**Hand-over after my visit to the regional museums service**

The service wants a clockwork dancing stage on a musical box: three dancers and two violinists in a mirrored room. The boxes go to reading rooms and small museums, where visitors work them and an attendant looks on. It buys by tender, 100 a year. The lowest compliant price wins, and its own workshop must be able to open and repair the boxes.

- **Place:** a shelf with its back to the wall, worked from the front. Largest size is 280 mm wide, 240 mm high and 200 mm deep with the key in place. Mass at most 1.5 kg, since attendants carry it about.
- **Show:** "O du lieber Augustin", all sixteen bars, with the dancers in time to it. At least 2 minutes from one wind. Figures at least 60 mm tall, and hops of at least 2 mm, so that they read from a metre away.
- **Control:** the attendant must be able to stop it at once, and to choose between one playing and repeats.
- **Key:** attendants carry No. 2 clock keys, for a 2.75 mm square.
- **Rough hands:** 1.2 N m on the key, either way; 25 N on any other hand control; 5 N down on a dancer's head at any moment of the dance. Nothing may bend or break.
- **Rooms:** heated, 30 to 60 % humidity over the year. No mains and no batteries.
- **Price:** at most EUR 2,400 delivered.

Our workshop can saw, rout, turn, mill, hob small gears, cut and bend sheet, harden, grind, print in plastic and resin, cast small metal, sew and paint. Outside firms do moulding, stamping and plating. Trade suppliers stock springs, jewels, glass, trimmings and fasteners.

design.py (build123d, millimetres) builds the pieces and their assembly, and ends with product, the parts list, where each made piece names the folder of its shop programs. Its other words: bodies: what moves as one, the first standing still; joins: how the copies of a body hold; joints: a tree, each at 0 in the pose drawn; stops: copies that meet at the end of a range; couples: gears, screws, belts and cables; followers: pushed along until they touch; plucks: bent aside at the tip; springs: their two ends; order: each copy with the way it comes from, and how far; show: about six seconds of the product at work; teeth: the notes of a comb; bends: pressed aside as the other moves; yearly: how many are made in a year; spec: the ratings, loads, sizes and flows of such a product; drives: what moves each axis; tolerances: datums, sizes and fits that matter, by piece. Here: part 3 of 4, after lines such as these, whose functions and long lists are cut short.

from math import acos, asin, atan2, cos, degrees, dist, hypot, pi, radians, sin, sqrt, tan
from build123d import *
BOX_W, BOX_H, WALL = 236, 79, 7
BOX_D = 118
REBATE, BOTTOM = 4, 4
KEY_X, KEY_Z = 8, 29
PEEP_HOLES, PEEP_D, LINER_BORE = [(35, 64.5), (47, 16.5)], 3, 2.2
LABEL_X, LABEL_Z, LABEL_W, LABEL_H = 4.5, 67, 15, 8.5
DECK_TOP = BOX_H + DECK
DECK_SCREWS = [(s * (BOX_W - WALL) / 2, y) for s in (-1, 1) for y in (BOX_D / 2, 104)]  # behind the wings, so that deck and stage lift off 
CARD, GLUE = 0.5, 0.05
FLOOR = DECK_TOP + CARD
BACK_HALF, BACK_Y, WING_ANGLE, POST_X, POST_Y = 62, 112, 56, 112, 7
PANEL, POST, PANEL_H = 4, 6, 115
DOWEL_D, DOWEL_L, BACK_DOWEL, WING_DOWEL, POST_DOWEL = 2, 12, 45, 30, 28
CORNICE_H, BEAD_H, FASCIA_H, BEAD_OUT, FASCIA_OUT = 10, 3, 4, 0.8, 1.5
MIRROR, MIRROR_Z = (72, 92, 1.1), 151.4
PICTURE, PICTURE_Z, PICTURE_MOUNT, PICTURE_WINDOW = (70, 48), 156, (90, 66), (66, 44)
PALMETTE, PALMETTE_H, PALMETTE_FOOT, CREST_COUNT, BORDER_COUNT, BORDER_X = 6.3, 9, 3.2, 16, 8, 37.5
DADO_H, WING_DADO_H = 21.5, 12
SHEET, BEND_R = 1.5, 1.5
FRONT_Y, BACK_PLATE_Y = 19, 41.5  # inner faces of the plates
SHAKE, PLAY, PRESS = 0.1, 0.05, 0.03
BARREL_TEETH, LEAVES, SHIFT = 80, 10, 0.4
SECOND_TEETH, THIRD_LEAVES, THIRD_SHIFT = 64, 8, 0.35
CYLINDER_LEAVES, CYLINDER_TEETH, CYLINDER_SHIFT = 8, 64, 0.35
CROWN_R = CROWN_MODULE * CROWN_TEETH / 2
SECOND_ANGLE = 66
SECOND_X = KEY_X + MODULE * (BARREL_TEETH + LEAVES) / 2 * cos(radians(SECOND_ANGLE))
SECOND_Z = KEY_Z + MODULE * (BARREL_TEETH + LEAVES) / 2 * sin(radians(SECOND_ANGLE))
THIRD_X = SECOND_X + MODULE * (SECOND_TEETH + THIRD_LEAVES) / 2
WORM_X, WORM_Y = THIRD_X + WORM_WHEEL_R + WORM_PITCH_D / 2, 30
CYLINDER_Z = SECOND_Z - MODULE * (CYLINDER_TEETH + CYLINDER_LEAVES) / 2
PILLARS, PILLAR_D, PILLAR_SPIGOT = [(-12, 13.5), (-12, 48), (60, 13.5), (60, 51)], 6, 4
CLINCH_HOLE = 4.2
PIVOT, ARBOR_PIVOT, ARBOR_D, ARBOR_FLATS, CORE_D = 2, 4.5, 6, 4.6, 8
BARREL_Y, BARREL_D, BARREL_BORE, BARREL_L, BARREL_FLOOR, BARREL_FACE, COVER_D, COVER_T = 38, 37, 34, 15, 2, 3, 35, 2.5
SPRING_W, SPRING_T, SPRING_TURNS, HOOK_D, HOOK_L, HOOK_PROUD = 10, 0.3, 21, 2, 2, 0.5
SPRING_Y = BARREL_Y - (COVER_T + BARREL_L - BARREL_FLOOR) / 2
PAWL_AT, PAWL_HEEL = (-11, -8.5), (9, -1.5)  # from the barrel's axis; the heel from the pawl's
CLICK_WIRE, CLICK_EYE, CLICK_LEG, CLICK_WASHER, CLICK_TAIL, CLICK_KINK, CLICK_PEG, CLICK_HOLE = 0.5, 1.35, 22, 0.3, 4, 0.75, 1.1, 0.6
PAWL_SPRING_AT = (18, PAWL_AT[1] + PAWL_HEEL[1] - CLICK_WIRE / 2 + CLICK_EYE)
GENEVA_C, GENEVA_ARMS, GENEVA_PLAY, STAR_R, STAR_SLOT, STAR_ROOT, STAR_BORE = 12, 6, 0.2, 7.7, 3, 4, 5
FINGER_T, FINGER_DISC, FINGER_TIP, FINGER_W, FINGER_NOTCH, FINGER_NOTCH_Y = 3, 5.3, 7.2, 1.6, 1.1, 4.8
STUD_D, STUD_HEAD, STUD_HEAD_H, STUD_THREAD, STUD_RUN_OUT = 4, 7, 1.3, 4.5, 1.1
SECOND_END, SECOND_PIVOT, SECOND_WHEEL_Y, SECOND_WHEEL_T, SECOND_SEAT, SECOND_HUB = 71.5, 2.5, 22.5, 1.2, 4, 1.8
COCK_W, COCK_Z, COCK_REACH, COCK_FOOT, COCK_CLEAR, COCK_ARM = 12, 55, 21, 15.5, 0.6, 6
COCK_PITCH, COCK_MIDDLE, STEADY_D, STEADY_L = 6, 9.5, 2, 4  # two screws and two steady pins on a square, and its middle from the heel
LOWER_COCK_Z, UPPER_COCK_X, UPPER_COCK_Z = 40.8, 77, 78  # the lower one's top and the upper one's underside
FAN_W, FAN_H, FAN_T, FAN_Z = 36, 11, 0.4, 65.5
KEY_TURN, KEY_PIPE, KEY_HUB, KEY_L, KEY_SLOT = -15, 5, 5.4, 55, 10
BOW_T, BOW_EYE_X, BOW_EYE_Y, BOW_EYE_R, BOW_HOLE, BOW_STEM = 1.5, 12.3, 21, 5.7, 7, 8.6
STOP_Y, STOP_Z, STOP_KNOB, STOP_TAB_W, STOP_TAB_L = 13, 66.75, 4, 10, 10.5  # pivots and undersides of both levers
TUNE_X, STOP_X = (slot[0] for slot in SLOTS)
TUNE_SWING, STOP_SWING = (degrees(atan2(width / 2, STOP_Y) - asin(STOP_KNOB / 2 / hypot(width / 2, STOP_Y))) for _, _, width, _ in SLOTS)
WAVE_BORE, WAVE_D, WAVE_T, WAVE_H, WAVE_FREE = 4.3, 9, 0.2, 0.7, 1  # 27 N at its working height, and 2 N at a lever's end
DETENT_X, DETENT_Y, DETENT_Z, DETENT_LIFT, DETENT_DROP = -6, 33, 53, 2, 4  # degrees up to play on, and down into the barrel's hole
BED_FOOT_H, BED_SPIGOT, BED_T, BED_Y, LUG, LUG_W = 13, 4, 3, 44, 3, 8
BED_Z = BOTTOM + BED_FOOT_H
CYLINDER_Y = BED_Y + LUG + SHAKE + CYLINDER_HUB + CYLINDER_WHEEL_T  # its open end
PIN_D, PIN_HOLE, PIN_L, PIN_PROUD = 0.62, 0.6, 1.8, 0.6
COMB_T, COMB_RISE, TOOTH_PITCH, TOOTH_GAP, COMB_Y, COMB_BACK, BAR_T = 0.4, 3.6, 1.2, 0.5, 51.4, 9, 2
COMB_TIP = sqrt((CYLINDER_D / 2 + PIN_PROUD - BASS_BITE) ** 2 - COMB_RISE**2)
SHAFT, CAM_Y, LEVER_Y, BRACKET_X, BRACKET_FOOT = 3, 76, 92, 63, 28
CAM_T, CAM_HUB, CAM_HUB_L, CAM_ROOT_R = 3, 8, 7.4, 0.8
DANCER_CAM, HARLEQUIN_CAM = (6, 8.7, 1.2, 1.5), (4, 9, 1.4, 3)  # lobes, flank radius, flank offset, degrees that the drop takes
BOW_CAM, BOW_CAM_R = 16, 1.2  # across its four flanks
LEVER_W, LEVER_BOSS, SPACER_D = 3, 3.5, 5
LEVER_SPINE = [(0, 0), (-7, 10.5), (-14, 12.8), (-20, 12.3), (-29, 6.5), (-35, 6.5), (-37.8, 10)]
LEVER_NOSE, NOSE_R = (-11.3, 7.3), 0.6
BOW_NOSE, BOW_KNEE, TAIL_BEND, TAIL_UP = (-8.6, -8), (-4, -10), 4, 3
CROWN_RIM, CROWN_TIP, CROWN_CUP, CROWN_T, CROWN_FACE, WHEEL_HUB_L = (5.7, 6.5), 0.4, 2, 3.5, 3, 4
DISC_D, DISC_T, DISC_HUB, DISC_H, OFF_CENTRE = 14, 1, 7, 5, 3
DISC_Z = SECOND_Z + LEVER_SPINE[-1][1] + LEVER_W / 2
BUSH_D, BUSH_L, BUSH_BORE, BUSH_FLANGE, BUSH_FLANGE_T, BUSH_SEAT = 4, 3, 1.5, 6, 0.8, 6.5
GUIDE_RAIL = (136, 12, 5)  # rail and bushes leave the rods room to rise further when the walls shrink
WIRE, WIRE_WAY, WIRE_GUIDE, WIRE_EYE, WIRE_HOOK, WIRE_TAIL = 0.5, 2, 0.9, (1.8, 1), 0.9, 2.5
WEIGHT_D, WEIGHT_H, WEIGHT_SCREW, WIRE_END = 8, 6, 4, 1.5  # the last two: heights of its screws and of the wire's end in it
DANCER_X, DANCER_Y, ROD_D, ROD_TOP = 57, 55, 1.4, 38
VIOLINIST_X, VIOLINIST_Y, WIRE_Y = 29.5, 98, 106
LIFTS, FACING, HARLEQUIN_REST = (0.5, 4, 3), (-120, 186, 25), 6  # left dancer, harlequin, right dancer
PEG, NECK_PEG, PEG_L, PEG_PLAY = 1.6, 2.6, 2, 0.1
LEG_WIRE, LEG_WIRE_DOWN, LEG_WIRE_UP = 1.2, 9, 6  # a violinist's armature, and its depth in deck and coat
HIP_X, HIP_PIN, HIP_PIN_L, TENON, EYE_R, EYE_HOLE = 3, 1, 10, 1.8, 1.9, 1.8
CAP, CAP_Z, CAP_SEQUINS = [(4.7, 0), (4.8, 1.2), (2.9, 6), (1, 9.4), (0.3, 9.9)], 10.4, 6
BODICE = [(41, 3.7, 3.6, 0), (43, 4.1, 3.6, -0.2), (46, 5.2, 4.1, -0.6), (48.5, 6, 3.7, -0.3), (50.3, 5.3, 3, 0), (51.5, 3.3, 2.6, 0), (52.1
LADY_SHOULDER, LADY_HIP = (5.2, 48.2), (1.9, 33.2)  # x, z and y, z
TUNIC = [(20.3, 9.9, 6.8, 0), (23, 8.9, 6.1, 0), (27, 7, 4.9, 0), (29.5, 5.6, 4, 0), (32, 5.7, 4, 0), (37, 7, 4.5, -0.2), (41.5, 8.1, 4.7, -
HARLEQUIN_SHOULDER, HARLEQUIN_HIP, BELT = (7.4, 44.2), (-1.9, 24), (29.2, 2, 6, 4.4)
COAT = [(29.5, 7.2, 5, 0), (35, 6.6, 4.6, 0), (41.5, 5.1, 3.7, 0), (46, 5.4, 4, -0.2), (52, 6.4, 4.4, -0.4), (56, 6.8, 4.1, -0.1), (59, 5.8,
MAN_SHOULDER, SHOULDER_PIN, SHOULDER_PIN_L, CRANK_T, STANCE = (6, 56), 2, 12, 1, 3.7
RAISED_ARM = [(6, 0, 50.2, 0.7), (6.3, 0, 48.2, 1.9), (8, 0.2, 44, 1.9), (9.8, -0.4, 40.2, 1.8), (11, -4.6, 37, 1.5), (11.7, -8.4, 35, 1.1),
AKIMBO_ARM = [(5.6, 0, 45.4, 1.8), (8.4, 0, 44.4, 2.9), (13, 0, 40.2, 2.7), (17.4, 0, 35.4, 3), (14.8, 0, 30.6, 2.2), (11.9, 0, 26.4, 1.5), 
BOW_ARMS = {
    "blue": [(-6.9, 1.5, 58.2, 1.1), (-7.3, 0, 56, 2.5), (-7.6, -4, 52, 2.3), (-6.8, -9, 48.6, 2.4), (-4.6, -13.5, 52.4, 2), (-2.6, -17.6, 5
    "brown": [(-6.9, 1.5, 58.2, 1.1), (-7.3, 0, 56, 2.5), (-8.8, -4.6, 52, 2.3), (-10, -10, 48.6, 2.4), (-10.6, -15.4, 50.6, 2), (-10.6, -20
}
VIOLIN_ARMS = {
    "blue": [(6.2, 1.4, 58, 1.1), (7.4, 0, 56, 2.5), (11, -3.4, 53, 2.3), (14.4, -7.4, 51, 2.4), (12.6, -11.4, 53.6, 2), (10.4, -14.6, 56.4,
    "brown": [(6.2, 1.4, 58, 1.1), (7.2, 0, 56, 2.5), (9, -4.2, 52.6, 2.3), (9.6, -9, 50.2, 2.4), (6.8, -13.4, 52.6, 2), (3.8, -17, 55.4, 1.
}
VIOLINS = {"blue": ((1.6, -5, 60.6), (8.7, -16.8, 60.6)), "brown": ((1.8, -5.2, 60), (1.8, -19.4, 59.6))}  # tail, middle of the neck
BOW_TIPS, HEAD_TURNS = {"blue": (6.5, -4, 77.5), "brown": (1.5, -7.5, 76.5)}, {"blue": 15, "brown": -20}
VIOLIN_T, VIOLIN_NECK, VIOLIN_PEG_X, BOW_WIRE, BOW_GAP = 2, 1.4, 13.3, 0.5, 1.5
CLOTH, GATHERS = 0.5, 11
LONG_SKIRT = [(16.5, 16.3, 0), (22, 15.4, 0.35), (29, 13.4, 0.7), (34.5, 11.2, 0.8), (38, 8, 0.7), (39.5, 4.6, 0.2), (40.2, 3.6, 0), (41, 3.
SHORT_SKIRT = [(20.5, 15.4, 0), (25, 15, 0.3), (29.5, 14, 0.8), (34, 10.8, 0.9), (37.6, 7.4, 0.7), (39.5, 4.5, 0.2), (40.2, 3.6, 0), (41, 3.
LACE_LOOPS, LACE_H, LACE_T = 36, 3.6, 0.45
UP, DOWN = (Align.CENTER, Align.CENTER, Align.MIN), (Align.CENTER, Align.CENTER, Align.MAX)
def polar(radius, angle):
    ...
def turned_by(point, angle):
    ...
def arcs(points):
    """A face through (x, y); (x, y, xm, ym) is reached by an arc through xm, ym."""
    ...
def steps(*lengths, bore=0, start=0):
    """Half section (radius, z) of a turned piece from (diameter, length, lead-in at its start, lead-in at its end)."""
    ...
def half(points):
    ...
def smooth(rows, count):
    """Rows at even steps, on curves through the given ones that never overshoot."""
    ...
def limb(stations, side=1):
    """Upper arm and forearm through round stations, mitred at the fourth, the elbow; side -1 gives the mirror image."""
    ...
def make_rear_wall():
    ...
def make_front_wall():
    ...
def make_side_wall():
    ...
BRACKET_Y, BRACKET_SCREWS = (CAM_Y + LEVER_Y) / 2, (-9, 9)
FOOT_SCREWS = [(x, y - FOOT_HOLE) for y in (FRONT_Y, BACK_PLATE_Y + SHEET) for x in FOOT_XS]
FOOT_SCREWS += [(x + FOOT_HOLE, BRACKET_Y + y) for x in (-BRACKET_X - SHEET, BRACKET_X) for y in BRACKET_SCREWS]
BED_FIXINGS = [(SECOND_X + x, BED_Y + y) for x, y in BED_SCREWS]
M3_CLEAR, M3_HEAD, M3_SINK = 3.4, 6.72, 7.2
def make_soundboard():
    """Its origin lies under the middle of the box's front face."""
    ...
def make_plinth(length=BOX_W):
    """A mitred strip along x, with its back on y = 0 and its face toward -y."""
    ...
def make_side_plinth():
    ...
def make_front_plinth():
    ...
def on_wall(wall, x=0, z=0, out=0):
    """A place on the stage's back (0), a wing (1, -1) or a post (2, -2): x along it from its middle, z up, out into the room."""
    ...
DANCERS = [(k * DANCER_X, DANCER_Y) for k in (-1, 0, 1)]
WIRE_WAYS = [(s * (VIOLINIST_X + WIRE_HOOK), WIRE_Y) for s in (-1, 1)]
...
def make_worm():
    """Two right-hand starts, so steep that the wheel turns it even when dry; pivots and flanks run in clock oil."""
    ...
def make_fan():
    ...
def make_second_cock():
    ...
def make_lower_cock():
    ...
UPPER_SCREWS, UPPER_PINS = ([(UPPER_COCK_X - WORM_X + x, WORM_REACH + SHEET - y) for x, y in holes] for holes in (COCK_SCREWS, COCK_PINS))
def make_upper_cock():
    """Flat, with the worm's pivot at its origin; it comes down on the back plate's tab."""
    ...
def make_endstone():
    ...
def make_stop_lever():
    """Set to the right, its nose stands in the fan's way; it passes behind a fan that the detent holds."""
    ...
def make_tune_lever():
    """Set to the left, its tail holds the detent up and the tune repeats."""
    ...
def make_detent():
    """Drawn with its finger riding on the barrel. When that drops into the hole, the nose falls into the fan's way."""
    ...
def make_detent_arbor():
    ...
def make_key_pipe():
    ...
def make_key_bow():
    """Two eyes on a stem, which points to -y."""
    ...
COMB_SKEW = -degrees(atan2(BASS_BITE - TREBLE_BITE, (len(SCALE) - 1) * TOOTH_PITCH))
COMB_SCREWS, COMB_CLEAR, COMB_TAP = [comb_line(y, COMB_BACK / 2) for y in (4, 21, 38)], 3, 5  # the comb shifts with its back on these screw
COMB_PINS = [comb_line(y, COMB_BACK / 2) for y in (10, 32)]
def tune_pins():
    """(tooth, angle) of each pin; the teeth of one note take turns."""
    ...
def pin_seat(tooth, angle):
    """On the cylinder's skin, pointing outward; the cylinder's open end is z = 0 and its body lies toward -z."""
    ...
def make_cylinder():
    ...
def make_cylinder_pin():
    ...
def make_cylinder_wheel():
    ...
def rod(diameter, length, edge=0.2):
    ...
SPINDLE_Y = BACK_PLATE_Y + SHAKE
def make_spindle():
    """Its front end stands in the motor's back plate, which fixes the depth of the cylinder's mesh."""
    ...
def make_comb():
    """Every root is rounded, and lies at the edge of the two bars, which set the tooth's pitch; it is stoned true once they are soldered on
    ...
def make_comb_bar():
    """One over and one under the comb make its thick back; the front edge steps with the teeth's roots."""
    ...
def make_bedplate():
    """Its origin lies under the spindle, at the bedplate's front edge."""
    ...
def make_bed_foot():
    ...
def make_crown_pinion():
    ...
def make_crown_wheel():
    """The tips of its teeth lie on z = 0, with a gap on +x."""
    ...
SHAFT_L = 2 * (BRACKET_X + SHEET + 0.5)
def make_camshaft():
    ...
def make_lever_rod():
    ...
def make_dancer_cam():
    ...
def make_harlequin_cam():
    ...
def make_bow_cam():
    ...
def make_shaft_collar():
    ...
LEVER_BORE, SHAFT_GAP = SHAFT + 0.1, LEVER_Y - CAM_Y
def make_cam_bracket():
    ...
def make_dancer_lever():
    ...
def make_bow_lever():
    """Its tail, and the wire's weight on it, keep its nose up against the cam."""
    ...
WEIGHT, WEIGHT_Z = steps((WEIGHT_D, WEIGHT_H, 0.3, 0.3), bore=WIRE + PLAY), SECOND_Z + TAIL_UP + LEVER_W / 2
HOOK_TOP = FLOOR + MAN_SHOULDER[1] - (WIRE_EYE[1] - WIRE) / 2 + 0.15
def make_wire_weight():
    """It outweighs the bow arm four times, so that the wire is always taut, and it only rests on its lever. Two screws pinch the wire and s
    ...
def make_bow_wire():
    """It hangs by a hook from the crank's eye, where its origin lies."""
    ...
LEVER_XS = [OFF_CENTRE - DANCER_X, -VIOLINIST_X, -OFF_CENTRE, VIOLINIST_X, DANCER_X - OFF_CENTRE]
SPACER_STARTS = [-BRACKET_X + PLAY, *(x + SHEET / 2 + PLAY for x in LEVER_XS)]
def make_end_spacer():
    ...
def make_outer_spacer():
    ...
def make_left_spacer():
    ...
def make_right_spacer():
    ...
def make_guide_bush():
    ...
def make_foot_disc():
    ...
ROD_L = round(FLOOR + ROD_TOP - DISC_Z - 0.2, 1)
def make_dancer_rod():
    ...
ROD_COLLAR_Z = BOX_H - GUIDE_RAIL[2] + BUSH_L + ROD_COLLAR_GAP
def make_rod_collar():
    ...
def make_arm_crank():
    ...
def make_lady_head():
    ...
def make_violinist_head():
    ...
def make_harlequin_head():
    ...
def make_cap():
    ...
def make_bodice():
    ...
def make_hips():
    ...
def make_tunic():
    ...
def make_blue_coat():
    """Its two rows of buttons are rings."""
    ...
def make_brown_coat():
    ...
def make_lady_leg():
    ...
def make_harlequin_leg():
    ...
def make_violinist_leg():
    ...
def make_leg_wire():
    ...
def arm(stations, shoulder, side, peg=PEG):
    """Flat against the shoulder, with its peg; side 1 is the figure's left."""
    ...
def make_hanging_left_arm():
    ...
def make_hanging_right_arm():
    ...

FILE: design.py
def make_raised_left_arm():
    return arm(RAISED_ARM, LADY_SHOULDER, 1)


def make_raised_right_arm():
    return arm(RAISED_ARM, LADY_SHOULDER, -1)


def make_harlequin_arm():
    """Flat from front to back, so it serves both sides."""
    return arm(AKIMBO_ARM, HARLEQUIN_SHOULDER, 1)


def violin_seat(who):
    """The violin's own frame on its player: x from tail to scroll, its back on z = 0."""
    tail, neck = map(Vector, VIOLINS[who])
    along = (neck - tail).normalized()
    return Plane(tail, along, Vector(0, 0, 1) - along * along.Z)


def violin_arm(who):
    with BuildPart() as carving:
        add(arm(VIOLIN_ARMS[who], MAN_SHOULDER, 1, SHOULDER_PIN + 0.1))
        with Locations(violin_seat(who).offset(-GLUE)):  # the palm carries the neck
            with Locations((8, 0, 0)):
                Box(12, 8, 5, align=(Align.MIN, Align.CENTER, Align.MIN), mode=Mode.SUBTRACT)
            with Locations((VIOLIN_PEG_X, 0, 0)):
                Cylinder((VIOLIN_NECK - 0.2 + PEG_PLAY) / 2, PEG_L + 0.1, align=DOWN, mode=Mode.SUBTRACT)
    return carving.part


def make_blue_violin_arm():
    return violin_arm("blue")


def make_brown_violin_arm():
    return violin_arm("brown")


def bow_seat(who):
    """The bow's own frame on its player: x from the hand to the tip, y across its two strands."""
    hand = Vector(BOW_ARMS[who][-2][:3])
    along = (Vector(BOW_TIPS[who]) - hand).normalized()
    return Plane(hand, along, Vector(1, 0, 0).cross(along))


SHOULDER_PIN_X = -MAN_SHOULDER[0] - 2.4


def bow_arm(who):
    with BuildPart() as carving:
        add(limb(BOW_ARMS[who]))
        with Locations((0, 0, MAN_SHOULDER[1])):
            Box(2 * MAN_SHOULDER[0] + 0.4, 14, 18, mode=Mode.SUBTRACT)
        with Locations(Plane((SHOULDER_PIN_X, 0, MAN_SHOULDER[1]), z_dir=(1, 0, 0))):
            Cylinder((SHOULDER_PIN + PEG_PLAY) / 2, 4, align=UP, mode=Mode.SUBTRACT)
        with Locations(bow_seat(who)):
            Box(8, BOW_GAP + BOW_WIRE + PEG_PLAY, BOW_WIRE + PEG_PLAY, align=(Align.MIN, Align.CENTER, Align.CENTER), mode=Mode.SUBTRACT)
    return carving.part


def make_blue_bow_arm():
    return bow_arm("blue")


def make_brown_bow_arm():
    return bow_arm("brown")


def make_violin():
    with BuildPart() as violin:
        extrude(arcs([(5.2, 2.7, 0, 0), (7.4, 2.4, 6.3, 2), (7.4, -2.4, 11.4, 0), (5.2, -2.7, 6.3, -2)]), amount=VIOLIN_T)
        with Locations((10, 0, 0)):  # neck
            Box(6.5, VIOLIN_NECK, VIOLIN_T - 0.3, align=(Align.MIN, Align.CENTER, Align.MIN))
        with Locations((7, 0, VIOLIN_T - 0.5)):  # fingerboard
            Box(8.5, VIOLIN_NECK - 0.2, 0.9, align=(Align.MIN, Align.CENTER, Align.MIN))
        with Locations((4.4, 0, VIOLIN_T)):  # bridge
            Box(0.7, 2.2, 0.6, align=UP)
        with Locations(Plane((17, 0, 1.2), z_dir=(0, 1, 0))):  # scroll
            Cylinder(1.1, VIOLIN_NECK + 0.4)
        with Locations((VIOLIN_PEG_X, 0, 0)):
            Cylinder((VIOLIN_NECK - 0.2) / 2, PEG_L, align=DOWN)
    return violin.part


BOW_L = 24

def make_violin_bow():
    """Stick and hair are one hairpin of wire."""
    with BuildPart() as bow:
        with BuildLine() as path:
            Line((0, -BOW_GAP / 2), (BOW_L, -BOW_GAP / 2))
            CenterArc((BOW_L, 0), BOW_GAP / 2, -90, 180)
            Line((BOW_L, BOW_GAP / 2), (0, BOW_GAP / 2))
        with BuildSketch(Plane((0, -BOW_GAP / 2, 0), z_dir=(1, 0, 0))):
            Circle(BOW_WIRE / 2)
        sweep(path=path.wire())
    return bow.part


def skirt_form(rows, cloth=0, past=0):
    """The bell inside a gathered skirt, or with cloth its outside; past runs it on at hem and waist."""
    rows = [list(row) for row in smooth([(*row, 0) for row in rows], 18)]
    rings = []
    for k, (z, radius, depth, _) in enumerate(rows):
        a, b = rows[max(k - 1, 0)], rows[min(k + 1, len(rows) - 1)]
        lean = atan2(a[1] - b[1], b[0] - a[0]) * (0 < k < len(rows) - 1)
        z += cloth * sin(lean) * (k < len(rows) - 2) + past * ((k == len(rows) - 1) - (k == 0))
        turns = [2 * pi * j / (4 * GATHERS) for j in range(4 * GATHERS)]
        reach = [radius + cloth * max(cos(lean), k >= len(rows) - 2) + depth * (0.75 * cos(GATHERS * t) + 0.35 * sin(4 * t)) for t in turns]
        rings.append(Wire([Edge.make_spline([Vector(r * cos(t), r * sin(t), z) for r, t in zip(reach, turns)], periodic=True, parameters=list(range(len(turns) + 1)))]))
    return Solid.make_loft(rings)


def skirt(rows):
    with BuildPart() as cloth:
        add(skirt_form(rows, CLOTH))
        add(skirt_form(rows, past=0.2), mode=Mode.SUBTRACT)
    return cloth.part


def make_long_skirt():
    return skirt(LONG_SKIRT)


def make_short_skirt():
    return skirt(SHORT_SKIRT)


def lace(radius):
    """A braid with a row of hanging loops."""
    with BuildPart() as braid:
        Cylinder(radius + CLOTH + 0.1, 0.8, align=DOWN)
        Cylinder(radius - 0.1, 0.8, align=DOWN, mode=Mode.SUBTRACT)
        with BuildSketch([Plane((*polar(radius, a), -LACE_H / 2 - 0.2), (*polar(1, a + 90), 0), (*polar(1, a), 0)) for a in range(0, 360, 360 // LACE_LOOPS)]):
            SlotOverall(LACE_H - 0.4, 2.4, rotation=90)
            SlotOverall(LACE_H - 0.4 - 2 * LACE_T, 2.4 - 2 * LACE_T, rotation=90, mode=Mode.SUBTRACT)
        extrude(amount=LACE_T)
    return braid.part


def make_long_lace():
    return lace(LONG_SKIRT[0][1])


def make_short_lace():
    return lace(SHORT_SKIRT[0][1])


def make_sash():
    """A band round the waist, tied behind in a bow with two ends."""
    knot = Vector(0, 5.2, 1.2)
    with BuildPart() as ribbon:
        Cylinder(4.4, 0.9, align=UP)
        Cylinder(3.9, 0.9, align=UP, mode=Mode.SUBTRACT)
        with Locations(knot):
            Cylinder(1.3, 2)
        for way, length in (((-0.3, 0.35, 1), 13), ((0.75, 0.8, -0.4), 13)):
            way = Vector(way).normalized()
            with BuildSketch(Plane(knot + way * (length / 2), way, way.cross(Vector(1, -0.6, 0)))):
                Ellipse(length / 2, 2.2)
                Ellipse(length / 2 - 0.7, 1.5, mode=Mode.SUBTRACT)
            extrude(amount=0.3, both=True)
        for way in ((-0.5, 1, -0.35), (0.1, 1, -0.3)):
            with Locations(Plane(knot, z_dir=way)):
                Cylinder(0.3, 12, align=UP)
    return ribbon.part


# ---- Standard parts
def pan_screw(diameter, length, head_d, head_h):
    with BuildPart() as screw:
        revolve(half(steps((diameter, length, diameter / 8), (head_d, head_h, 0, head_d / 5), start=-length)))
        with Locations((0, 0, head_h)), PolarLocations(0, 2, angular_range=180):
            Box(head_d / 2, diameter / 5, head_h / 2, align=DOWN, mode=Mode.SUBTRACT)
    return screw.part


def sunk_screw(diameter, length, head_d, point):
    with BuildPart() as screw:
        revolve(half([(0, -length), (diameter / 2 - min(point, 0.45 * diameter), -length), (diameter / 2, point - length), (diameter / 2, (diameter - head_d) / 2), (head_d / 2, 0), (0, 0)]))
        with BuildSketch():
            RegularPolygon(diameter / 3, 6, major_radius=False)
        extrude(amount=-diameter / 3, mode=Mode.SUBTRACT)
    return screw.part


SET_SCREW_L = 3


def make_set_screw():
    with BuildPart() as screw:
        revolve(half(steps((2, SET_SCREW_L, 0.25), start=-SET_SCREW_L)))
        with BuildSketch():
            RegularPolygon(0.45, 6, major_radius=False)
        extrude(amount=-1.1, mode=Mode.SUBTRACT)
    return screw.part


def nut(diameter, flats, height):
    with BuildPart() as hexagon:
        with BuildSketch():
            RegularPolygon(flats / 2, 6, major_radius=False)
            Circle(diameter / 2, mode=Mode.SUBTRACT)
        extrude(amount=height)
    return hexagon.part


def washer(bore, outside, thickness):
    with BuildPart() as ring:
        revolve(half(steps((outside, thickness), bore=bore)))
    return ring.part


def make_wave_washer():
    return washer(WAVE_BORE, WAVE_D, WAVE_H)


def make_clinch_nut():
    with BuildPart() as body:
        revolve(half(steps((CLINCH_HOLE, 0.9), (6.3, 1.5), bore=3, start=-0.9)))
    return body.part


# ---- Places
def front(x, y, z, turn=0):
    """z of the piece toward the viewer, turned anticlockwise."""
    return Pos(x, y, z) * Rot(90, 0, 0) * Rot(0, 0, turn)


def rear(x, y, z, turn=0):
    return Pos(x, y, z) * Rot(-90, 0, 0) * Rot(0, 0, turn)


def across(x, y, z, turn=0):
    """z of the piece toward the right, its x toward the back."""
    return Pos(x, y, z) * Plane.YZ.location * Rot(0, 0, turn)


def set_screw_at(shaft, z):
    return Pos(shaft / 2 + SET_SCREW_L, 0, z) * Rot(0, 90, 0)


def meshed(turn, teeth, toward, mate_teeth):
    """The turn of a wheel that meshes with one of so many teeth, and lies that way from it."""
    return toward + 180 - 180 / mate_teeth - (turn - toward) * teeth / mate_teeth


def lever_turn(lift):
    x, y = LEVER_SPINE[-1]
    return degrees(atan2(y, -x) - asin((y + lift) / hypot(x, y)))


def screw_up(turn, lobes):
    """The same phase of a cam, with its set screw uppermost."""
    pitch = 360 / lobes
    return turn + pitch * round((90 - turn) / pitch)


def snail_turn(form, lift):
    """The turn of a cam that holds its dancer so high."""
    x, y = turned_by(LEVER_NOSE, lever_turn(lift))
    nose, (lobes, radius, offset, _) = hypot(x + SHAFT_GAP, y), form
    apart = degrees(acos((nose**2 + offset**2 - (radius + NOSE_R) ** 2) / (2 * nose * offset)))
    return screw_up(degrees(atan2(y, x + SHAFT_GAP)) - 90 - 180 / lobes + apart, lobes)


def bow_cam_turn(side):
    x, y = BOW_NOSE[0] + SHAFT_GAP, BOW_NOSE[1]
    return screw_up(degrees(atan2(y, x) + side * acos((BOW_CAM + LEVER_W) / 2 / hypot(x, y))), 4)


BARREL_TURN = KEY_TURN  # half wound: the stop finger points away from the star
SECOND_TURN = meshed(BARREL_TURN, BARREL_TEETH, SECOND_ANGLE, LEAVES)
THIRD_TURN = meshed(0, SECOND_TEETH, 0, THIRD_LEAVES)
WORM_TURN = 90
STAR_AT = tuple(c + d for c, d in zip((KEY_X, KEY_Z), polar(GENEVA_C, BARREL_TURN - 90)))
PAWL_X, PAWL_Z = KEY_X + PAWL_AT[0], KEY_Z + PAWL_AT[1]
CLICK_X, CLICK_Z = KEY_X + PAWL_SPRING_AT[0], KEY_Z + PAWL_SPRING_AT[1]
CROWN_X = SECOND_X - CROWN_R + CROWN_TIP
CAM_TURNS = [snail_turn(DANCER_CAM, LIFTS[0]), bow_cam_turn(1), snail_turn(HARLEQUIN_CAM, LIFTS[1]), bow_cam_turn(-1), snail_turn(DANCER_CAM, LIFTS[2])]
CAMS = [across(x - CAM_T / 2, CAM_Y, SECOND_Z, turn) for x, turn in zip(LEVER_XS, CAM_TURNS)]
CAMS[3] *= Pos(0, 0, CAM_T) * Rot(180, 0, 0)  # its hub and screw face away from the crown pinion
STANDS = [Pos(x, y, FLOOR + lift) * Rot(0, 0, turn) for (x, y), lift, turn in zip(DANCERS, LIFTS, FACING)]
LADIES, HARLEQUIN = STANDS[::2], STANDS[1] * Pos(0, 0, HARLEQUIN_REST)
PLAYERS = [Pos(s * VIOLINIST_X, VIOLINIST_Y, FLOOR) for s in (-1, 1)]
DISCS = [stand * Pos(0, 0, DISC_Z - FLOOR) for stand in STANDS]
WIRES = [Pos(s * VIOLINIST_X, WIRE_Y, HOOK_TOP) * Rot(0, 0, 180 * (s < 0)) for s in (-1, 1)]
WEIGHTS = [Pos(x, y, WEIGHT_Z) for x, y in WIRE_WAYS]
COMB_AT = Pos(SECOND_X + COMB_TIP, COMB_Y, CYLINDER_Z + COMB_RISE)
COMB_SET = COMB_AT * Rot(0, 0, COMB_SKEW)
CORNICE_Z = DECK_TOP + PANEL_H
WINGS, POSTS = (-1, 1), (-2, 2)

if __name__ == "__main__":
    flip = Rot(180, 0, 0)
    barrel_at, arbor_at = front(KEY_X, BARREL_Y, KEY_Z, BARREL_TURN), front(KEY_X, ARBOR_END, KEY_Z, KEY_TURN)
    key_at = front(KEY_X, SQUARE_Y, KEY_Z, KEY_TURN)
    cylinder_at = front(SECOND_X, CYLINDER_Y, CYLINDER_Z)
    worm_at = Pos(WORM_X, WORM_Y, SECOND_Z) * Rot(0, 0, WORM_TURN)
    pinion_at, crown_at = front(SECOND_X, SECOND_END, SECOND_Z), across(CROWN_X, CAM_Y, SECOND_Z, 90)
    collar_at = across(BRACKET_X - SHAKE - WHEEL_HUB_L, CAM_Y, SECOND_Z, 90)
    second_cock_at, lower_cock_at = rear(SECOND_X, BACK_PLATE_Y + SHEET, COCK_Z, 180), front(WORM_X, BACK_PLATE_Y, LOWER_COCK_Z, 180)
    upper_cock_at = Pos(WORM_X, WORM_Y, UPPER_COCK_Z)
    stop_at, tune_at = (Pos(x, STOP_Y, STOP_Z) for x in (STOP_X, TUNE_X))
    endshake_at = front(SECOND_X, COCK_Y - SHAKE, SECOND_Z)
    side_wall, side_plinth, wing, post, dowel = make_side_wall(), make_side_plinth(), make_wing(), make_post(), make_dowel()
    glass, mirror_mount, mirror_border, crest, border = make_mirror(), make_mirror_mount(), make_mirror_border(), make_picture_crest(), make_picture_border()
    wing_dado, post_dado, foot_dado, post_rail = make_wing_dado(), make_post_dado(), make_foot_dado(), make_post_rail()
    wing_eyelets, post_eyelets, wing_pearls = make_wing_eyelets(), make_post_eyelets(), make_wing_pearls()
    pillar, hook, pin, lever_screw, wave_washer = make_pillar(), make_spring_hook(), make_cylinder_pin(), make_lever_screw(), make_wave_washer()
    bracket, dancer_cam, bow_cam, dancer_lever, bow_lever = make_cam_bracket(), make_dancer_cam(), make_bow_cam(), make_dancer_lever(), make_bow_lever()
    end_spacer, outer_spacer, bush, disc, dancer_rod = make_end_spacer(), make_outer_spacer(), make_guide_bush(), make_foot_disc(), make_dancer_rod()
    crank, hip_pin, shoulder_pin = make_arm_crank(), rod(HIP_PIN, HIP_PIN_L, 0.1), rod(SHOULDER_PIN, SHOULDER_PIN_L)
    hips, bodice, lady_head, lady_leg = make_hips(), make_bodice(), make_lady_head(), make_lady_leg()
    harlequin_arm, harlequin_leg, man_head, man_leg, violin, bow = make_harlequin_arm(), make_harlequin_leg(), make_violinist_head(), make_violinist_leg(), make_violin(), make_violin_bow()
    collar, bed_foot, leg_wire, comb_bar, liner = make_shaft_collar(), make_bed_foot(), make_leg_wire(), make_comb_bar(), make_hole_liner()
    rod_collar, bow_wire, weight, steady_pin = make_rod_collar(), make_bow_wire(), make_wire_weight(), rod(STEADY_D, STEADY_L)
    cock_screw, m25, comb_screw, set_screw = pan_screw(2, 4, 4, 1.6), pan_screw(2.5, 6, 5, 2.1), pan_screw(2.5, 8, 5, 2.1), make_set_screw()
    m3_nut, clinch_nut = nut(3, 5.5, 2.4), make_clinch_nut()
    foot_screw, wood_screw = sunk_screw(3, 8, M3_HEAD, 0.3), sunk_screw(2, 20, 4, 2.4)
    assembly = Compound(children=[
        Location() * make_soundboard(),  # Soundboard-1
        rear(0, 0, 0) * make_front_wall(),  # Front wall-1
        Pos(0, BOX_D) * Rot(0, 0, 180) * rear(0, 0, 0) * make_rear_wall(),  # Rear wall-1
        *[Pos(s * BOX_W / 2, BOX_D / 2) * Rot(0, 0, s * 90) * rear(0, 0, 0) * side_wall for s in (-1, 1)],  # Side wall
        Location() * make_front_plinth(),  # Front plinth-1
        Pos(0, BOX_D) * Rot(0, 0, 180) * make_plinth(),  # Rear plinth-1
        *[Pos(s * BOX_W / 2, BOX_D / 2) * Rot(0, 0, s * 90) * side_plinth for s in (-1, 1)],  # Side plinth
        front(KEY_X, 0, KEY_Z) * make_key_collar(),  # Key collar-1
        front(LABEL_X, 0, LABEL_Z) * make_label(),  # Label-1
        *[front(x, y, z) * liner for (x, z), y in zip(PEEP_HOLES, (0, -2))],  # Hole liner
        Pos(0, 0, BOX_H) * make_deck(),  # Deck-1
        *[Pos(x, y, DECK_TOP - 0.1) * wood_screw for x, y in DECK_SCREWS],  # Deck screw
        Pos(0, DANCER_Y, BOX_H - GUIDE_RAIL[2]) * make_guide_rail(),  # Guide rail-1
        *[Pos(x, y, z) * way * bush for z, way in ((DECK_TOP - BUSH_FLANGE_T, Rot()), (BOX_H - GUIDE_RAIL[2], flip)) for x, y in DANCERS],  # Guide bush
        Pos(0, 0, DECK_TOP) * make_floor_paper(),  # Floor paper-1
        on_wall(0, 0, DECK_TOP + PANEL_H / 2) * make_back_panel(),  # Back panel-1
        *[on_wall(w, 0, DECK_TOP + PANEL_H / 2) * Rot(0, 0, 180 * (w < 0)) * wing for w in WINGS],  # Wing
        *[Pos(s * POST_X, POST_Y, DECK_TOP + PANEL_H / 2) * Rot(0, 180 * (s < 0), 0) * post for s in (-1, 1)],  # Post
        *[Pos(x, y, z - DOWEL_L / 2) * dowel for z in (DECK_TOP, CORNICE_Z) for x, y in DOWELS],  # Dowel
        Pos(0, 0, CORNICE_Z) * make_back_cornice(),  # Back cornice-1
        Pos(0, 0, CORNICE_Z) * make_left_cornice(),  # Left cornice-1
        Pos(0, 0, CORNICE_Z) * make_right_cornice(),  # Right cornice-1
        on_wall(0, 0, CORNICE_Z + CORNICE_H - FASCIA_H, FASCIA_OUT) * make_back_eyelets(),  # Back eyelets-1
        *[on_wall(w, 0, CORNICE_Z + CORNICE_H - FASCIA_H, FASCIA_OUT) * wing_eyelets for w in WINGS],  # Wing eyelets
        *[on_wall(w, w / 4, CORNICE_Z + CORNICE_H - FASCIA_H, FASCIA_OUT) * post_eyelets for w in POSTS],  # Post eyelets
        on_wall(0, 0, CORNICE_Z + (BEAD_H + CORNICE_H - FASCIA_H) / 2) * make_back_pearls(),  # Back pearls-1
        *[on_wall(w, 0, CORNICE_Z + (BEAD_H + CORNICE_H - FASCIA_H) / 2) * wing_pearls for w in WINGS],  # Wing pearls
        *[on_wall(w, 0, MIRROR_Z) * glass for w in WINGS],  # Mirror
        *[on_wall(w, 0, MIRROR_Z, MIRROR[2]) * mirror_mount for w in WINGS],  # Mirror mount
        *[on_wall(w, 0, MIRROR_Z, MIRROR[2] + CARD) * mirror_border for w in WINGS],  # Mirror border
        on_wall(0, 0, PICTURE_Z) * make_picture(),  # Picture-1
        on_wall(0, 0, PICTURE_Z, CARD) * make_picture_mount(),  # Picture mount-1
        *[on_wall(0, 0, PICTURE_Z, 2 * CARD) * Rot(0, 0, turn) * Pos(0, BORDER_COUNT * PALMETTE / 2) * crest for turn in (0, 180)],  # Picture crest
        *[on_wall(0, 0, PICTURE_Z, 2 * CARD) * Rot(0, 0, turn) * Pos(0, BORDER_X) * border for turn in (90, -90)],  # Picture border
        on_wall(0, 0, FLOOR + DADO_H / 2) * make_back_dado(),  # Back dado-1
        *[on_wall(w, 0, FLOOR + WING_DADO_H / 2) * wing_dado for w in WINGS],  # Wing dado
        *[on_wall(w, w / 4, FLOOR + DADO_H / 2) * post_dado for w in POSTS],  # Post dado
        *[front(s * (POST_X + POST / 2), POST_Y, FLOOR + DADO_H / 2) * foot_dado for s in (-1, 1)],  # Foot dado
        on_wall(0, 0, FLOOR + DADO_H) * make_back_rail(),  # Back rail-1
        *[on_wall(w, w / 4, FLOOR + DADO_H) * post_rail for w in POSTS],  # Post rail
        front(KEY_X, FRONT_Y, BOTTOM) * make_front_plate(),  # Front plate-1
        front(KEY_X, BACK_PLATE_Y + SHEET, BOTTOM) * make_back_plate(),  # Back plate-1
        *[front(x, BACK_PLATE_Y, z) * pillar for x, z in PILLARS],  # Pillar
        *[way(x, y, z) * m25 for way, y in ((front, FRONT_Y - SHEET), (rear, BACK_PLATE_Y + SHEET)) for x, z in PILLARS],  # Pillar screw
        arbor_at * make_barrel_arbor(),  # Barrel arbor-1
        barrel_at * make_barrel(),  # Barrel-1
        barrel_at * make_barrel_cover(),  # Barrel cover-1
        arbor_at * Pos(0, CORE_D / 2 + HOOK_PROUD - HOOK_L, ARBOR_END - SPRING_Y) * Rot(-90, 0, 0) * hook,  # Spring hook-1
        barrel_at * Pos(0, BARREL_BORE / 2 - HOOK_PROUD + HOOK_L - 0.05, HOOK_Z) * Rot(90, 0, 0) * hook,  # Spring hook-2
        front(KEY_X, SPRING_Y, KEY_Z, KEY_TURN) * make_mainspring(),  # Mainspring-1
        front(KEY_X, RATCHET_Y - PLAY, KEY_Z, KEY_TURN) * make_ratchet(),  # Ratchet-1
        front(PAWL_X, FRONT_Y + SHEET + SHAKE, PAWL_Z) * make_pawl(),  # Pawl-1
        rear(CLICK_X, FRONT_Y, CLICK_Z) * washer(2.2, 5, CLICK_WASHER),  # Click washer-1
        front(CLICK_X, FRONT_Y + CLICK_WASHER + CLICK_WIRE / 2, CLICK_Z) * make_pawl_spring(),  # Pawl spring-1
        rear(CLICK_X, FRONT_Y + CLICK_WASHER + CLICK_WIRE, CLICK_Z) * pan_screw(2, 5, 4, 1.6),  # Click screw-1
        front(CLICK_X, FRONT_Y - SHEET, CLICK_Z) * nut(2, 4, 1.6),  # Click nut-1
        front(KEY_X, BARREL_Y + 2 * SHAKE + FINGER_T, KEY_Z, KEY_TURN) * make_stop_finger(),  # Stop finger-1
        front(STAR_AT[0], BARREL_Y + SHEET + SHAKE, STAR_AT[1], BARREL_TURN - 90) * make_stop_star(),  # Stop star-1
        rear(STAR_AT[0], BARREL_Y, STAR_AT[1]) * make_star_stud(),  # Star stud-1
        rear(PAWL_X, FRONT_Y, PAWL_Z) * make_shoulder_screw(),  # Shoulder screw-1
        *[place * lever_screw for place in (stop_at, tune_at)],  # Lever screw
        *[place * Pos(0, 0, -SHEET) * flip * m3_nut for place in (rear(PAWL_X, FRONT_Y, PAWL_Z), stop_at, tune_at)],  # Shoulder nut
        front(SECOND_X, SECOND_END, SECOND_Z, SECOND_TURN) * make_second_arbor(),  # Second arbor-1
        front(SECOND_X, SECOND_WHEEL_Y, SECOND_Z) * make_second_wheel(),  # Second wheel-1
        front(THIRD_X, THIRD_END, SECOND_Z, THIRD_TURN) * make_third_arbor(),  # Third arbor-1
        front(THIRD_X, WORM_Y, SECOND_Z) * make_worm_wheel(),  # Worm wheel-1
        worm_at * make_worm(),  # Worm-1
        worm_at * front(0, FAN_T / 2, FAN_Z + FAN_H / 2 - SECOND_Z) * make_fan(),  # Fan-1
        second_cock_at * make_second_cock(),  # Second cock-1
        lower_cock_at * make_lower_cock(),  # Lower cock-1
        upper_cock_at * make_upper_cock(),  # Upper cock-1
        upper_cock_at * Pos(0, 0, SHEET) * make_endstone(),  # Endstone-1
        *[second_cock_at * Pos(x, y, SHEET) * cock_screw for x, y in COCK_SCREWS],  # Cock screw
        *[lower_cock_at * Pos(x, y, -SHEET) * flip * cock_screw for x, y in COCK_SCREWS],  # Cock screw
        *[upper_cock_at * Pos(x, y, SHEET) * cock_screw for x, y in UPPER_SCREWS],  # Cock screw
        *[place * Pos(x, y, SHEET - STEADY_L) * steady_pin for place, pins in ((second_cock_at, COCK_PINS), (lower_cock_at, COCK_PINS), (upper_cock_at, UPPER_PINS)) for x, y in pins],  # Steady pin
        stop_at * Rot(0, 0, STOP_SWING) * make_stop_lever(),  # Stop lever-1
        tune_at * Rot(0, 0, -TUNE_SWING) * make_tune_lever(),  # Tune lever-1
        *[place * Pos(0, 0, SHEET) * wave_washer for place in (stop_at, tune_at)],  # Wave washer
        front(DETENT_X, THIRD_END, DETENT_Z) * make_detent_arbor(),  # Detent arbor-1
        front(DETENT_X, DETENT_Y + SHEET / 2, DETENT_Z, DETENT_LIFT) * make_detent(),  # Detent-1
        key_at * make_key_pipe(),  # Key pipe-1
        key_at * Pos(0, BOW_T / 2, KEY_L - KEY_SLOT) * Rot(90, 0, 0) * make_key_bow(),  # Key bow-1
        *[Pos(x, y, BOTTOM) * bed_foot for x, y in BED_FIXINGS],  # Bed foot
        Pos(SECOND_X, BED_Y, BED_Z) * make_bedplate(),  # Bedplate-1
        rear(SECOND_X, SPINDLE_Y, CYLINDER_Z) * make_spindle(),  # Spindle-1
        cylinder_at * make_cylinder(),  # Cylinder-1
        cylinder_at * Rot(0, 0, meshed(SECOND_TURN, CYLINDER_LEAVES, -90, CYLINDER_TEETH)) * make_cylinder_wheel(),  # Cylinder wheel-1
        *[cylinder_at * pin_seat(*note).offset(PIN_PROUD - PIN_L).location * pin for note in tune_pins()],  # Cylinder pin
        COMB_SET * make_comb(),  # Comb-1
        *[COMB_SET * Pos(0, 0, z) * comb_bar for z in (COMB_T, -BAR_T)],  # Comb bar
        *[COMB_SET * Pos(x, y, (COMB_T - STEADY_L) / 2) * steady_pin for x, y in COMB_PINS],  # Steady pin
        *[COMB_AT * Pos(x, y, COMB_T + BAR_T) * comb_screw for x, y in COMB_SCREWS],  # Comb screw
        *[Pos(x, y, BOTTOM + SHEET) * clinch_nut for x, y in FOOT_SCREWS],  # Clinch nut
        *[Pos(x, y, (M3_SINK - M3_HEAD) / 2) * flip * foot_screw for x, y in FOOT_SCREWS],  # Foot screw
        *[Pos(x, y, (M3_SINK - M3_HEAD) / 2) * flip * foot_screw for x, y in BED_FIXINGS],  # Bed screw
        pinion_at * make_crown_pinion(),  # Crown pinion-1
        crown_at * make_crown_wheel(),  # Crown wheel-1
        *[across(x, BRACKET_Y, BOTTOM) * bracket for x in (-BRACKET_X - SHEET, BRACKET_X)],  # Cam bracket
        across(-SHAFT_L / 2, CAM_Y, SECOND_Z) * make_camshaft(),  # Camshaft-1
        across(-SHAFT_L / 2, LEVER_Y, SECOND_Z) * make_lever_rod(),  # Lever rod-1
        *[place * dancer_cam for place in CAMS[::4]],  # Dancer cam
        CAMS[2] * make_harlequin_cam(),  # Harlequin cam-1
        *[place * bow_cam for place in CAMS[1::2]],  # Bow cam
        *[place * collar for place in (collar_at, endshake_at)],  # Shaft collar
        *[across(x - SHEET / 2, LEVER_Y, SECOND_Z, lever_turn(lift)) * dancer_lever for x, lift in zip(LEVER_XS[::2], LIFTS)],  # Dancer lever
        *[across(x - SHEET / 2, LEVER_Y, SECOND_Z) * bow_lever for x in LEVER_XS[1::2]],  # Bow lever
        *[across(x, LEVER_Y, SECOND_Z) * end_spacer for x in SPACER_STARTS[::5]],  # End spacer
        *[across(x, LEVER_Y, SECOND_Z) * outer_spacer for x in SPACER_STARTS[1::3]],  # Outer spacer

        across(SPACER_STARTS[2], LEVER_Y, SECOND_Z) * make_left_spacer(),  # Left spacer-1
        across(SPACER_STARTS[3], LEVER_Y, SECOND_Z) * make_right_spacer(),  # Right spacer-1
        *[place * disc for place in DISCS],  # Foot disc
        *[stand * Pos(0, 0, ROD_TOP - ROD_L) * dancer_rod for stand in STANDS],  # Dancer rod
        *[stand * Pos(0, 0, ROD_COLLAR_Z - FLOOR) * rod_collar for stand in STANDS],  # Rod collar
        *[place * bow_wire for place in WIRES],  # Bow wire
        *[place * weight for place in WEIGHTS],  # Wire weight
        *[place * set_screw_at(SHAFT, -CAM_HUB_L / 2) * set_screw for place in CAMS],  # Set screw
        crown_at * set_screw_at(SHAFT, -CROWN_T - WHEEL_HUB_L / 2) * set_screw,  # Set screw-6
        collar_at * set_screw_at(SHAFT, WHEEL_HUB_L / 2) * set_screw,  # Set screw-7
        pinion_at * set_screw_at(SECOND_PIVOT - PLAY, CROWN_FACE + WHEEL_HUB_L / 2) * set_screw,  # Set screw-8
        *[place * set_screw_at(ROD_D, (DISC_H + DISC_T) / 2) * set_screw for place in DISCS],  # Set screw
        endshake_at * set_screw_at(SHAFT - PLAY, WHEEL_HUB_L / 2) * set_screw,  # Set screw-12
        *[place * Rot(0, 0, turn) * set_screw_at(WIRE, WEIGHT_SCREW) * set_screw for place in WEIGHTS for turn in (0, 180)],  # Set screw
        *[lady * hips for lady in LADIES],  # Hips
        *[lady * bodice for lady in LADIES],  # Bodice
        *[lady * Pos(0, 0, BODICE[-1][0]) * lady_head for lady in LADIES],  # Lady head
        *[lady * Pos(s * HIP_X, *LADY_HIP) * lady_leg for lady in LADIES for s in (-1, 1)],  # Lady leg
        LADIES[0] * make_hanging_left_arm(),  # Hanging left arm-1
        LADIES[0] * make_hanging_right_arm(),  # Hanging right arm-1
        LADIES[1] * make_raised_left_arm(),  # Raised left arm-1
        LADIES[1] * make_raised_right_arm(),  # Raised right arm-1
        LADIES[0] * make_long_skirt(),  # Long skirt-1
        LADIES[1] * make_short_skirt(),  # Short skirt-1
        LADIES[0] * Pos(0, 0, LONG_SKIRT[0][0]) * make_long_lace(),  # Long lace-1
        LADIES[1] * Pos(0, 0, SHORT_SKIRT[0][0]) * make_short_lace(),  # Short lace-1
        LADIES[0] * Pos(0, 0, BODICE[0][0]) * make_sash(),  # Sash-1
        HARLEQUIN * make_tunic(),  # Tunic-1
        HARLEQUIN * Pos(0, 0, TUNIC[-1][0]) * make_harlequin_head(),  # Harlequin head-1
        HARLEQUIN * Pos(0, 0, TUNIC[-1][0] + CAP_Z) * make_cap(),  # Cap-1
        *[HARLEQUIN * Rot(0, 0, turn) * harlequin_arm for turn in (0, 180)],  # Harlequin arm
        *[HARLEQUIN * Pos(s * HIP_X, *HARLEQUIN_HIP) * harlequin_leg for s in (-1, 1)],  # Harlequin leg
        *[place * across(-HIP_PIN_L / 2, *hip) * hip_pin for place, hip in ((LADIES[0], LADY_HIP), (HARLEQUIN, HARLEQUIN_HIP), (LADIES[1], LADY_HIP))],  # Hip pin
        *[Pos(x, y, DECK_TOP - LEG_WIRE_DOWN) * leg_wire for x, y in LEG_WIRES],  # Leg wire
        *[PLAYERS[0] * Pos(s * STANCE, 0) * Rot(0, 0, s * 30) * man_leg for s in (-1, 1)],  # Brown leg
        *[PLAYERS[1] * Pos(s * STANCE, 0) * Rot(0, 0, s * 30) * man_leg for s in (-1, 1)],  # Green leg
        PLAYERS[0] * make_blue_coat(),  # Blue coat-1
        PLAYERS[1] * make_brown_coat(),  # Brown coat-1
        *[player * Pos(0, 0, COAT[-1][0]) * Rot(0, 0, turn) * man_head for player, turn in zip(PLAYERS, HEAD_TURNS.values())],  # Violinist head
        PLAYERS[0] * make_blue_violin_arm(),  # Blue violin arm-1
        PLAYERS[1] * make_brown_violin_arm(),  # Brown violin arm-1
        PLAYERS[0] * make_blue_bow_arm(),  # Blue bow arm-1
        PLAYERS[1] * make_brown_bow_arm(),  # Brown bow arm-1
        *[player * violin_seat(who).location * violin for player, who in zip(PLAYERS, VIOLINS)],  # Violin
        *[player * bow_seat(who).location * bow for player, who in zip(PLAYERS, VIOLINS)],  # Violin bow
        *[player * across(SHOULDER_PIN_X, 0, MAN_SHOULDER[1]) * shoulder_pin for player in PLAYERS],  # Shoulder pin
        *[player * across(-CRANK_T / 2, 0, MAN_SHOULDER[1]) * crank for player in PLAYERS],  # Arm crank
    ])


# ---- Product
def made(material, finish, *names, **more):
    return {name: {"folder": name.lower().replace(" ", "_"), "material": material, "finish": finish, **more} for name in names}


BLACK, GILT, MARBLED, FLESH, IVORY = "#1e1e20 paint", "#a8843a paint", "#55382c paint", "#b88c68 paint", "#d8c894 paint"
PIECES = {
    **made("spruce", BLACK, "Front wall", "Rear wall", "Side wall", "Front plinth", "Rear plinth", "Side plinth", "Deck", "Back rail", "Post rail"),
    **made("spruce", "spruce", "Soundboard"),
    **made("beech", "beech", "Guide rail", "Dowel"),
    **made("beech", "#4a2a20 paint", "Key collar"),
    **made("plywood", MARBLED, "Back panel", "Wing"),
    **made("spruce", MARBLED, "Post"),
    **made("maple", "#6b5228 paint", "Back cornice", "Left cornice", "Right cornice"),
    **made("card", GILT, "Back eyelets", "Wing eyelets", "Post eyelets", "Back pearls", "Wing pearls", "Mirror border", "Picture crest", "Picture border"),
    **made("card", "#8a6a28 paint", "Mirror mount", "Picture mount"),
    **made("card", "#4f7048 paint", "Back dado", "Wing dado", "Post dado", "Foot dado"),
    **made("card", "#7a3f28 paint", "Floor paper"),
    **made("card", "#6f9488 paint", "Picture"),
    **made("card", "#222c48 paint", "Label"),
    **made("brass C260", "brass", "Front plate", "Back plate", "Second cock", "Lower cock", "Upper cock", "Cam bracket", "Arm crank"),  # half hard
    **made("phosphor bronze", "bronze", "Fan"),
    **made("brass C360", "brass", "Pillar", "Barrel", "Barrel cover", "Second wheel", "Worm wheel", "Crown pinion", "Crown wheel", "Bed foot", "Bedplate", "Cylinder", "Cylinder wheel"),
    **made("brass C360", "brass", "Dancer cam", "Harlequin cam", "Bow cam", "Shaft collar", "End spacer", "Outer spacer", "Left spacer", "Right spacer", "Guide bush", "Foot disc"),
    **made("brass C360", "brass", "Rod collar", "Wire weight", "Hole liner"),
    **made("steel C45", "brass", "Key pipe", "Key bow"),  # brass-plated
    **made("alloy steel 42CrMo4", "steel", "Barrel arbor"),
    **made("steel C45", "steel", "Second arbor", "Third arbor", "Worm", "Spring hook", "Shoulder screw", "Star stud", "Ratchet", "Pawl", "Stop finger", "Stop star", "Spindle", "Camshaft", "Lever rod"),
    **made("steel C45", "steel", "Stop lever", "Tune lever", "Lever screw", "Detent", "Detent arbor"),
    **made("steel C45", "blackened steel", "Dancer lever"),
    **made("steel DC01", "blackened steel", "Bow lever"),
    **made("steel DC01", "steel", "Comb bar"),
    **made("spring steel", "steel", "Cylinder pin", "Leg wire"),
    **made("spring steel", "steel", "Comb", "Pawl spring", flexible=True),
    **made("spring steel", "#4a4038 steel", "Dancer rod", "Violin bow", "Bow wire"),
    **made("resin", FLESH, "Lady head", "Violinist head"),
    **made("resin", "#26221f paint", "Harlequin head"),
    **made("resin", IVORY, "Hips", "Lady leg", "Hanging left arm", "Hanging right arm", "Raised left arm", "Raised right arm", "Harlequin arm", "Harlequin leg"),
    **made("resin", "#7a1f1c paint", "Bodice", "Cap"),
    **made("resin", "#2a2a6a paint", "Tunic"),
    **made("resin", "#1c1c48 paint", "Blue coat", "Blue violin arm", "Blue bow arm"),
    **made("resin", "#45302a paint", "Brown coat", "Brown violin arm", "Brown bow arm"),
    **made("resin", "#8a5a3a paint", "Violin"),
    **made("resin", "#552e26 paint", "Brown leg", folder="violinist_leg"),
    **made("resin", "#26381c paint", "Green leg", folder="violinist_leg"),
    **made("fabric", "#dccb9c fabric", "Long skirt"),
    **made("fabric", "#c4907c fabric", "Short skirt"),
    "Long lace": {"bought": "tinsel picot lace 3.5 wide, 105 long", "material": "fabric", "finish": "#8a6238 fabric", "grams": 0.2},
    "Short lace": {"bought": "tinsel picot lace 3.5 wide, 100 long", "material": "fabric", "finish": "#8a6238 fabric", "grams": 0.2},
    "Sash": {"bought": "tinsel cord 0.7, 110 long", "material": "fabric", "finish": "#8a7048 fabric", "grams": 0.1},
    "Mirror": {"bought": "silvered glass mirror 72 x 92 x 1.1", "material": "glass", "finish": "chrome", "grams": 18},
    "Mainspring": {"bought": "clock mainspring 10 x 0.3 x 1400, hole ends", "material": "spring steel", "finish": "blackened steel", "grams": 33, "flexible": True},
    "Endstone": {"bought": "cap jewel 4 x 0.8, synthetic ruby", "material": "glass", "finish": "#a01830 plastic", "grams": 0.02},
    "Deck screw": {"bought": "WOOD 2x20"},
    "Pillar screw": {"bought": "ISO7045 M2.5x6"},
    "Comb screw": {"bought": "ISO7045 M2.5x8"},
    "Cock screw": {"bought": "ISO7045 M2x4"},
    "Click screw": {"bought": "ISO7045 M2x5"},
    "Foot screw": {"bought": "ISO10642 M3x8"},
    "Bed screw": {"bought": "ISO10642 M3x8"},
    "Set screw": {"bought": "ISO4026 M2x3"},  # these and the nuts take a drop of thread lock
    "Click nut": {"bought": "ISO4032 M2"},
    "Click washer": {"bought": "ISO7089 M2"},
    "Shoulder nut": {"bought": "ISO4032 M3"},
    "Clinch nut": {"bought": "CLINCH M3"},
    "Wave washer": {"bought": f"wave spring washer {WAVE_BORE} x {WAVE_D} x {WAVE_T}, two waves, free height {WAVE_FREE}, 27 N", "material": "spring steel", "finish": "steel", "grams": 0.08, "flexible": True},
    "Steady pin": {"bought": "ISO2338 2x4"},
    "Hip pin": {"bought": "ISO2338 1x10"},
    "Shoulder pin": {"bought": "ISO2338 2x12"},
}
for name in ("Shoulder screw", "Lever screw"):
    PIECES[name]["threads"] = [{"male": True, "d": 3, "pitch": 0.5, "from": [0, 0, -STUD_RUN_OUT], "to": [0, 0, -STUD_THREAD]}]


def copies(name, *numbers):
    return [f"{name}-{k}" for k in numbers]


def one(*names):
    return [f"{name}-1" for name in names]


def joined(how, base, *others):
    return [[other, base, how] for other in others]


def put(names, way=None, travel=40):
    step = {"put": [names] if isinstance(names, str) else names}
    return {**step, "from": list(way), "travel": travel} if way else step


def group(name, *steps_):
    return {"group": name, "steps": list(steps_)}


def along(place, way=(0, 0, 1)):
    """A direction of a piece, in the product."""
    return [round(v, 5) for v in (place * Pos(way)).position - place.position]


def point(place, at):
    return list((place * Pos(at)).position)


LEFT, RIGHT, FORE, AFT, BELOW, ABOVE = (-1, 0, 0), (1, 0, 0), (0, -1, 0), (0, 1, 0), (0, 0, -1), (0, 0, 1)
PINS = copies("Cylinder pin", *range(1, len(tune_pins()) + 1))
PIN_ROWS = {angle: [name for name, pin in zip(PINS, tune_pins()) if pin[1] == angle] for _, angle in tune_pins()}
DANCER_NAMES, PLAYER_NAMES = ("left dancer", "harlequin", "right dancer"), ("left", "right")
CAM_COPIES = ["Dancer cam-1", "Bow cam-1", "Harlequin cam-1", "Bow cam-2", "Dancer cam-2"]
LEVER_COPIES = ["Dancer lever-1", "Bow lever-1", "Dancer lever-2", "Bow lever-2", "Dancer lever-3"]
SPACER_COPIES = ["End spacer-1", "Outer spacer-1", "Left spacer-1", "Right spacer-1", "Outer spacer-2", "End spacer-2"]
LADY_ARMS = [one("Hanging right arm", "Hanging left arm"), one("Raised right arm", "Raised left arm")]
SKIRTS = [one("Long skirt", "Long lace"), one("Short skirt", "Short lace")]
LEGS = [copies("Lady leg", 1, 2), copies("Harlequin leg", 1, 2), copies("Lady leg", 3, 4)]
HIP_PLACES = [(LADIES[0], LADY_HIP), (HARLEQUIN, HARLEQUIN_HIP), (LADIES[1], LADY_HIP)]
PELVES = ["Hips-1", "Tunic-1", "Hips-2"]
FIGURES = [
    ["Hips-1", "Bodice-1", "Lady head-1", "Sash-1", *LADY_ARMS[0], *SKIRTS[0]],
    [*one("Tunic", "Harlequin head", "Cap"), *copies("Harlequin arm", 1, 2)],
    ["Hips-2", "Bodice-2", "Lady head-2", *LADY_ARMS[1], *SKIRTS[1]],
]
MEN = [("Blue", "Brown leg"), ("Brown", "Green leg")]

BODIES = {
    "frame": [],
    "arbor": one("Barrel arbor", "Spring hook", "Ratchet", "Stop finger"),
    "key": one("Key pipe", "Key bow"),
    "barrel": [*one("Barrel", "Barrel cover", "Mainspring", "Star stud"), "Spring hook-2"],  # the spring's inner end turns with the arbor
    "star": one("Stop star"),
    "pawl": one("Pawl"),
    "second arbor": [*one("Second arbor", "Second wheel", "Crown pinion"), "Shaft collar-2", *copies("Set screw", 8, 12)],
    "third arbor": one("Third arbor", "Worm wheel"),
    "fan": one("Worm", "Fan"),
    "stop lever": one("Stop lever"),
    "tune lever": one("Tune lever"),
    "detent": one("Detent", "Detent arbor"),
    "cylinder": [*one("Cylinder", "Cylinder wheel"), *PINS],
    "camshaft": [*one("Camshaft", "Crown wheel", "Shaft collar"), *CAM_COPIES, *copies("Set screw", *range(1, 8))],
}
JOINTS = [
    {"name": "wind", "type": "hinge", "on": "frame", "moves": "arbor", "at": [KEY_X, FRONT_Y, KEY_Z], "axis": FORE},
    {"name": "key", "type": "slide", "on": "arbor", "moves": "key", "at": [KEY_X, SQUARE_Y, KEY_Z], "axis": FORE, "range": [0, 25], "comes_out": True},
    {"name": "run", "type": "hinge", "on": "frame", "moves": "barrel", "at": [KEY_X, SPRING_Y, KEY_Z], "axis": FORE, "after": {"stop": -2 * STOP_SWING}},
    {"name": "star", "type": "hinge", "on": "barrel", "moves": "star", "at": [STAR_AT[0], BARREL_Y, STAR_AT[1]], "axis": FORE},
    {"name": "pawl", "type": "hinge", "on": "frame", "moves": "pawl", "at": [PAWL_X, FRONT_Y, PAWL_Z], "axis": FORE, "range": [-9, 1]},
    {"name": "second arbor", "type": "hinge", "on": "frame", "moves": "second arbor", "at": [SECOND_X, FRONT_Y, SECOND_Z], "axis": FORE},
    {"name": "third arbor", "type": "hinge", "on": "frame", "moves": "third arbor", "at": [THIRD_X, WORM_Y, SECOND_Z], "axis": FORE},
    {"name": "fan", "type": "hinge", "on": "frame", "moves": "fan", "at": [WORM_X, WORM_Y, SECOND_Z], "axis": ABOVE},
    {"name": "stop", "type": "hinge", "on": "frame", "moves": "stop lever", "at": [STOP_X, STOP_Y, STOP_Z], "axis": ABOVE, "range": [-2 * STOP_SWING, 0], "holds_by": one("Wave washer", "Stop lever")},
    {"name": "tune", "type": "hinge", "on": "frame", "moves": "tune lever", "at": [TUNE_X, STOP_Y, STOP_Z], "axis": ABOVE, "range": [0, 2 * TUNE_SWING], "holds_by": ["Wave washer-2", "Tune lever-1"]},
    {"name": "detent", "type": "hinge", "on": "frame", "moves": "detent", "at": [DETENT_X, DETENT_Y, DETENT_Z], "axis": FORE, "range": [-DETENT_LIFT - DETENT_DROP - 0.2, 0.2]},
    {"name": "cylinder", "type": "hinge", "on": "frame", "moves": "cylinder", "at": [SECOND_X, CYLINDER_Y, CYLINDER_Z], "axis": FORE},
    {"name": "camshaft", "type": "hinge", "on": "frame", "moves": "camshaft", "at": [0, CAM_Y, SECOND_Z], "axis": LEFT},
]
FOLLOWERS = [
    {"joint": "pawl", "between": one("Pawl", "Ratchet"), "toward": 1},
    {"joint": "star", "between": one("Stop star", "Stop finger"), "pushed": True},
    {"joint": "detent", "between": one("Detent", "Tune lever", "Barrel"), "toward": -1},
]
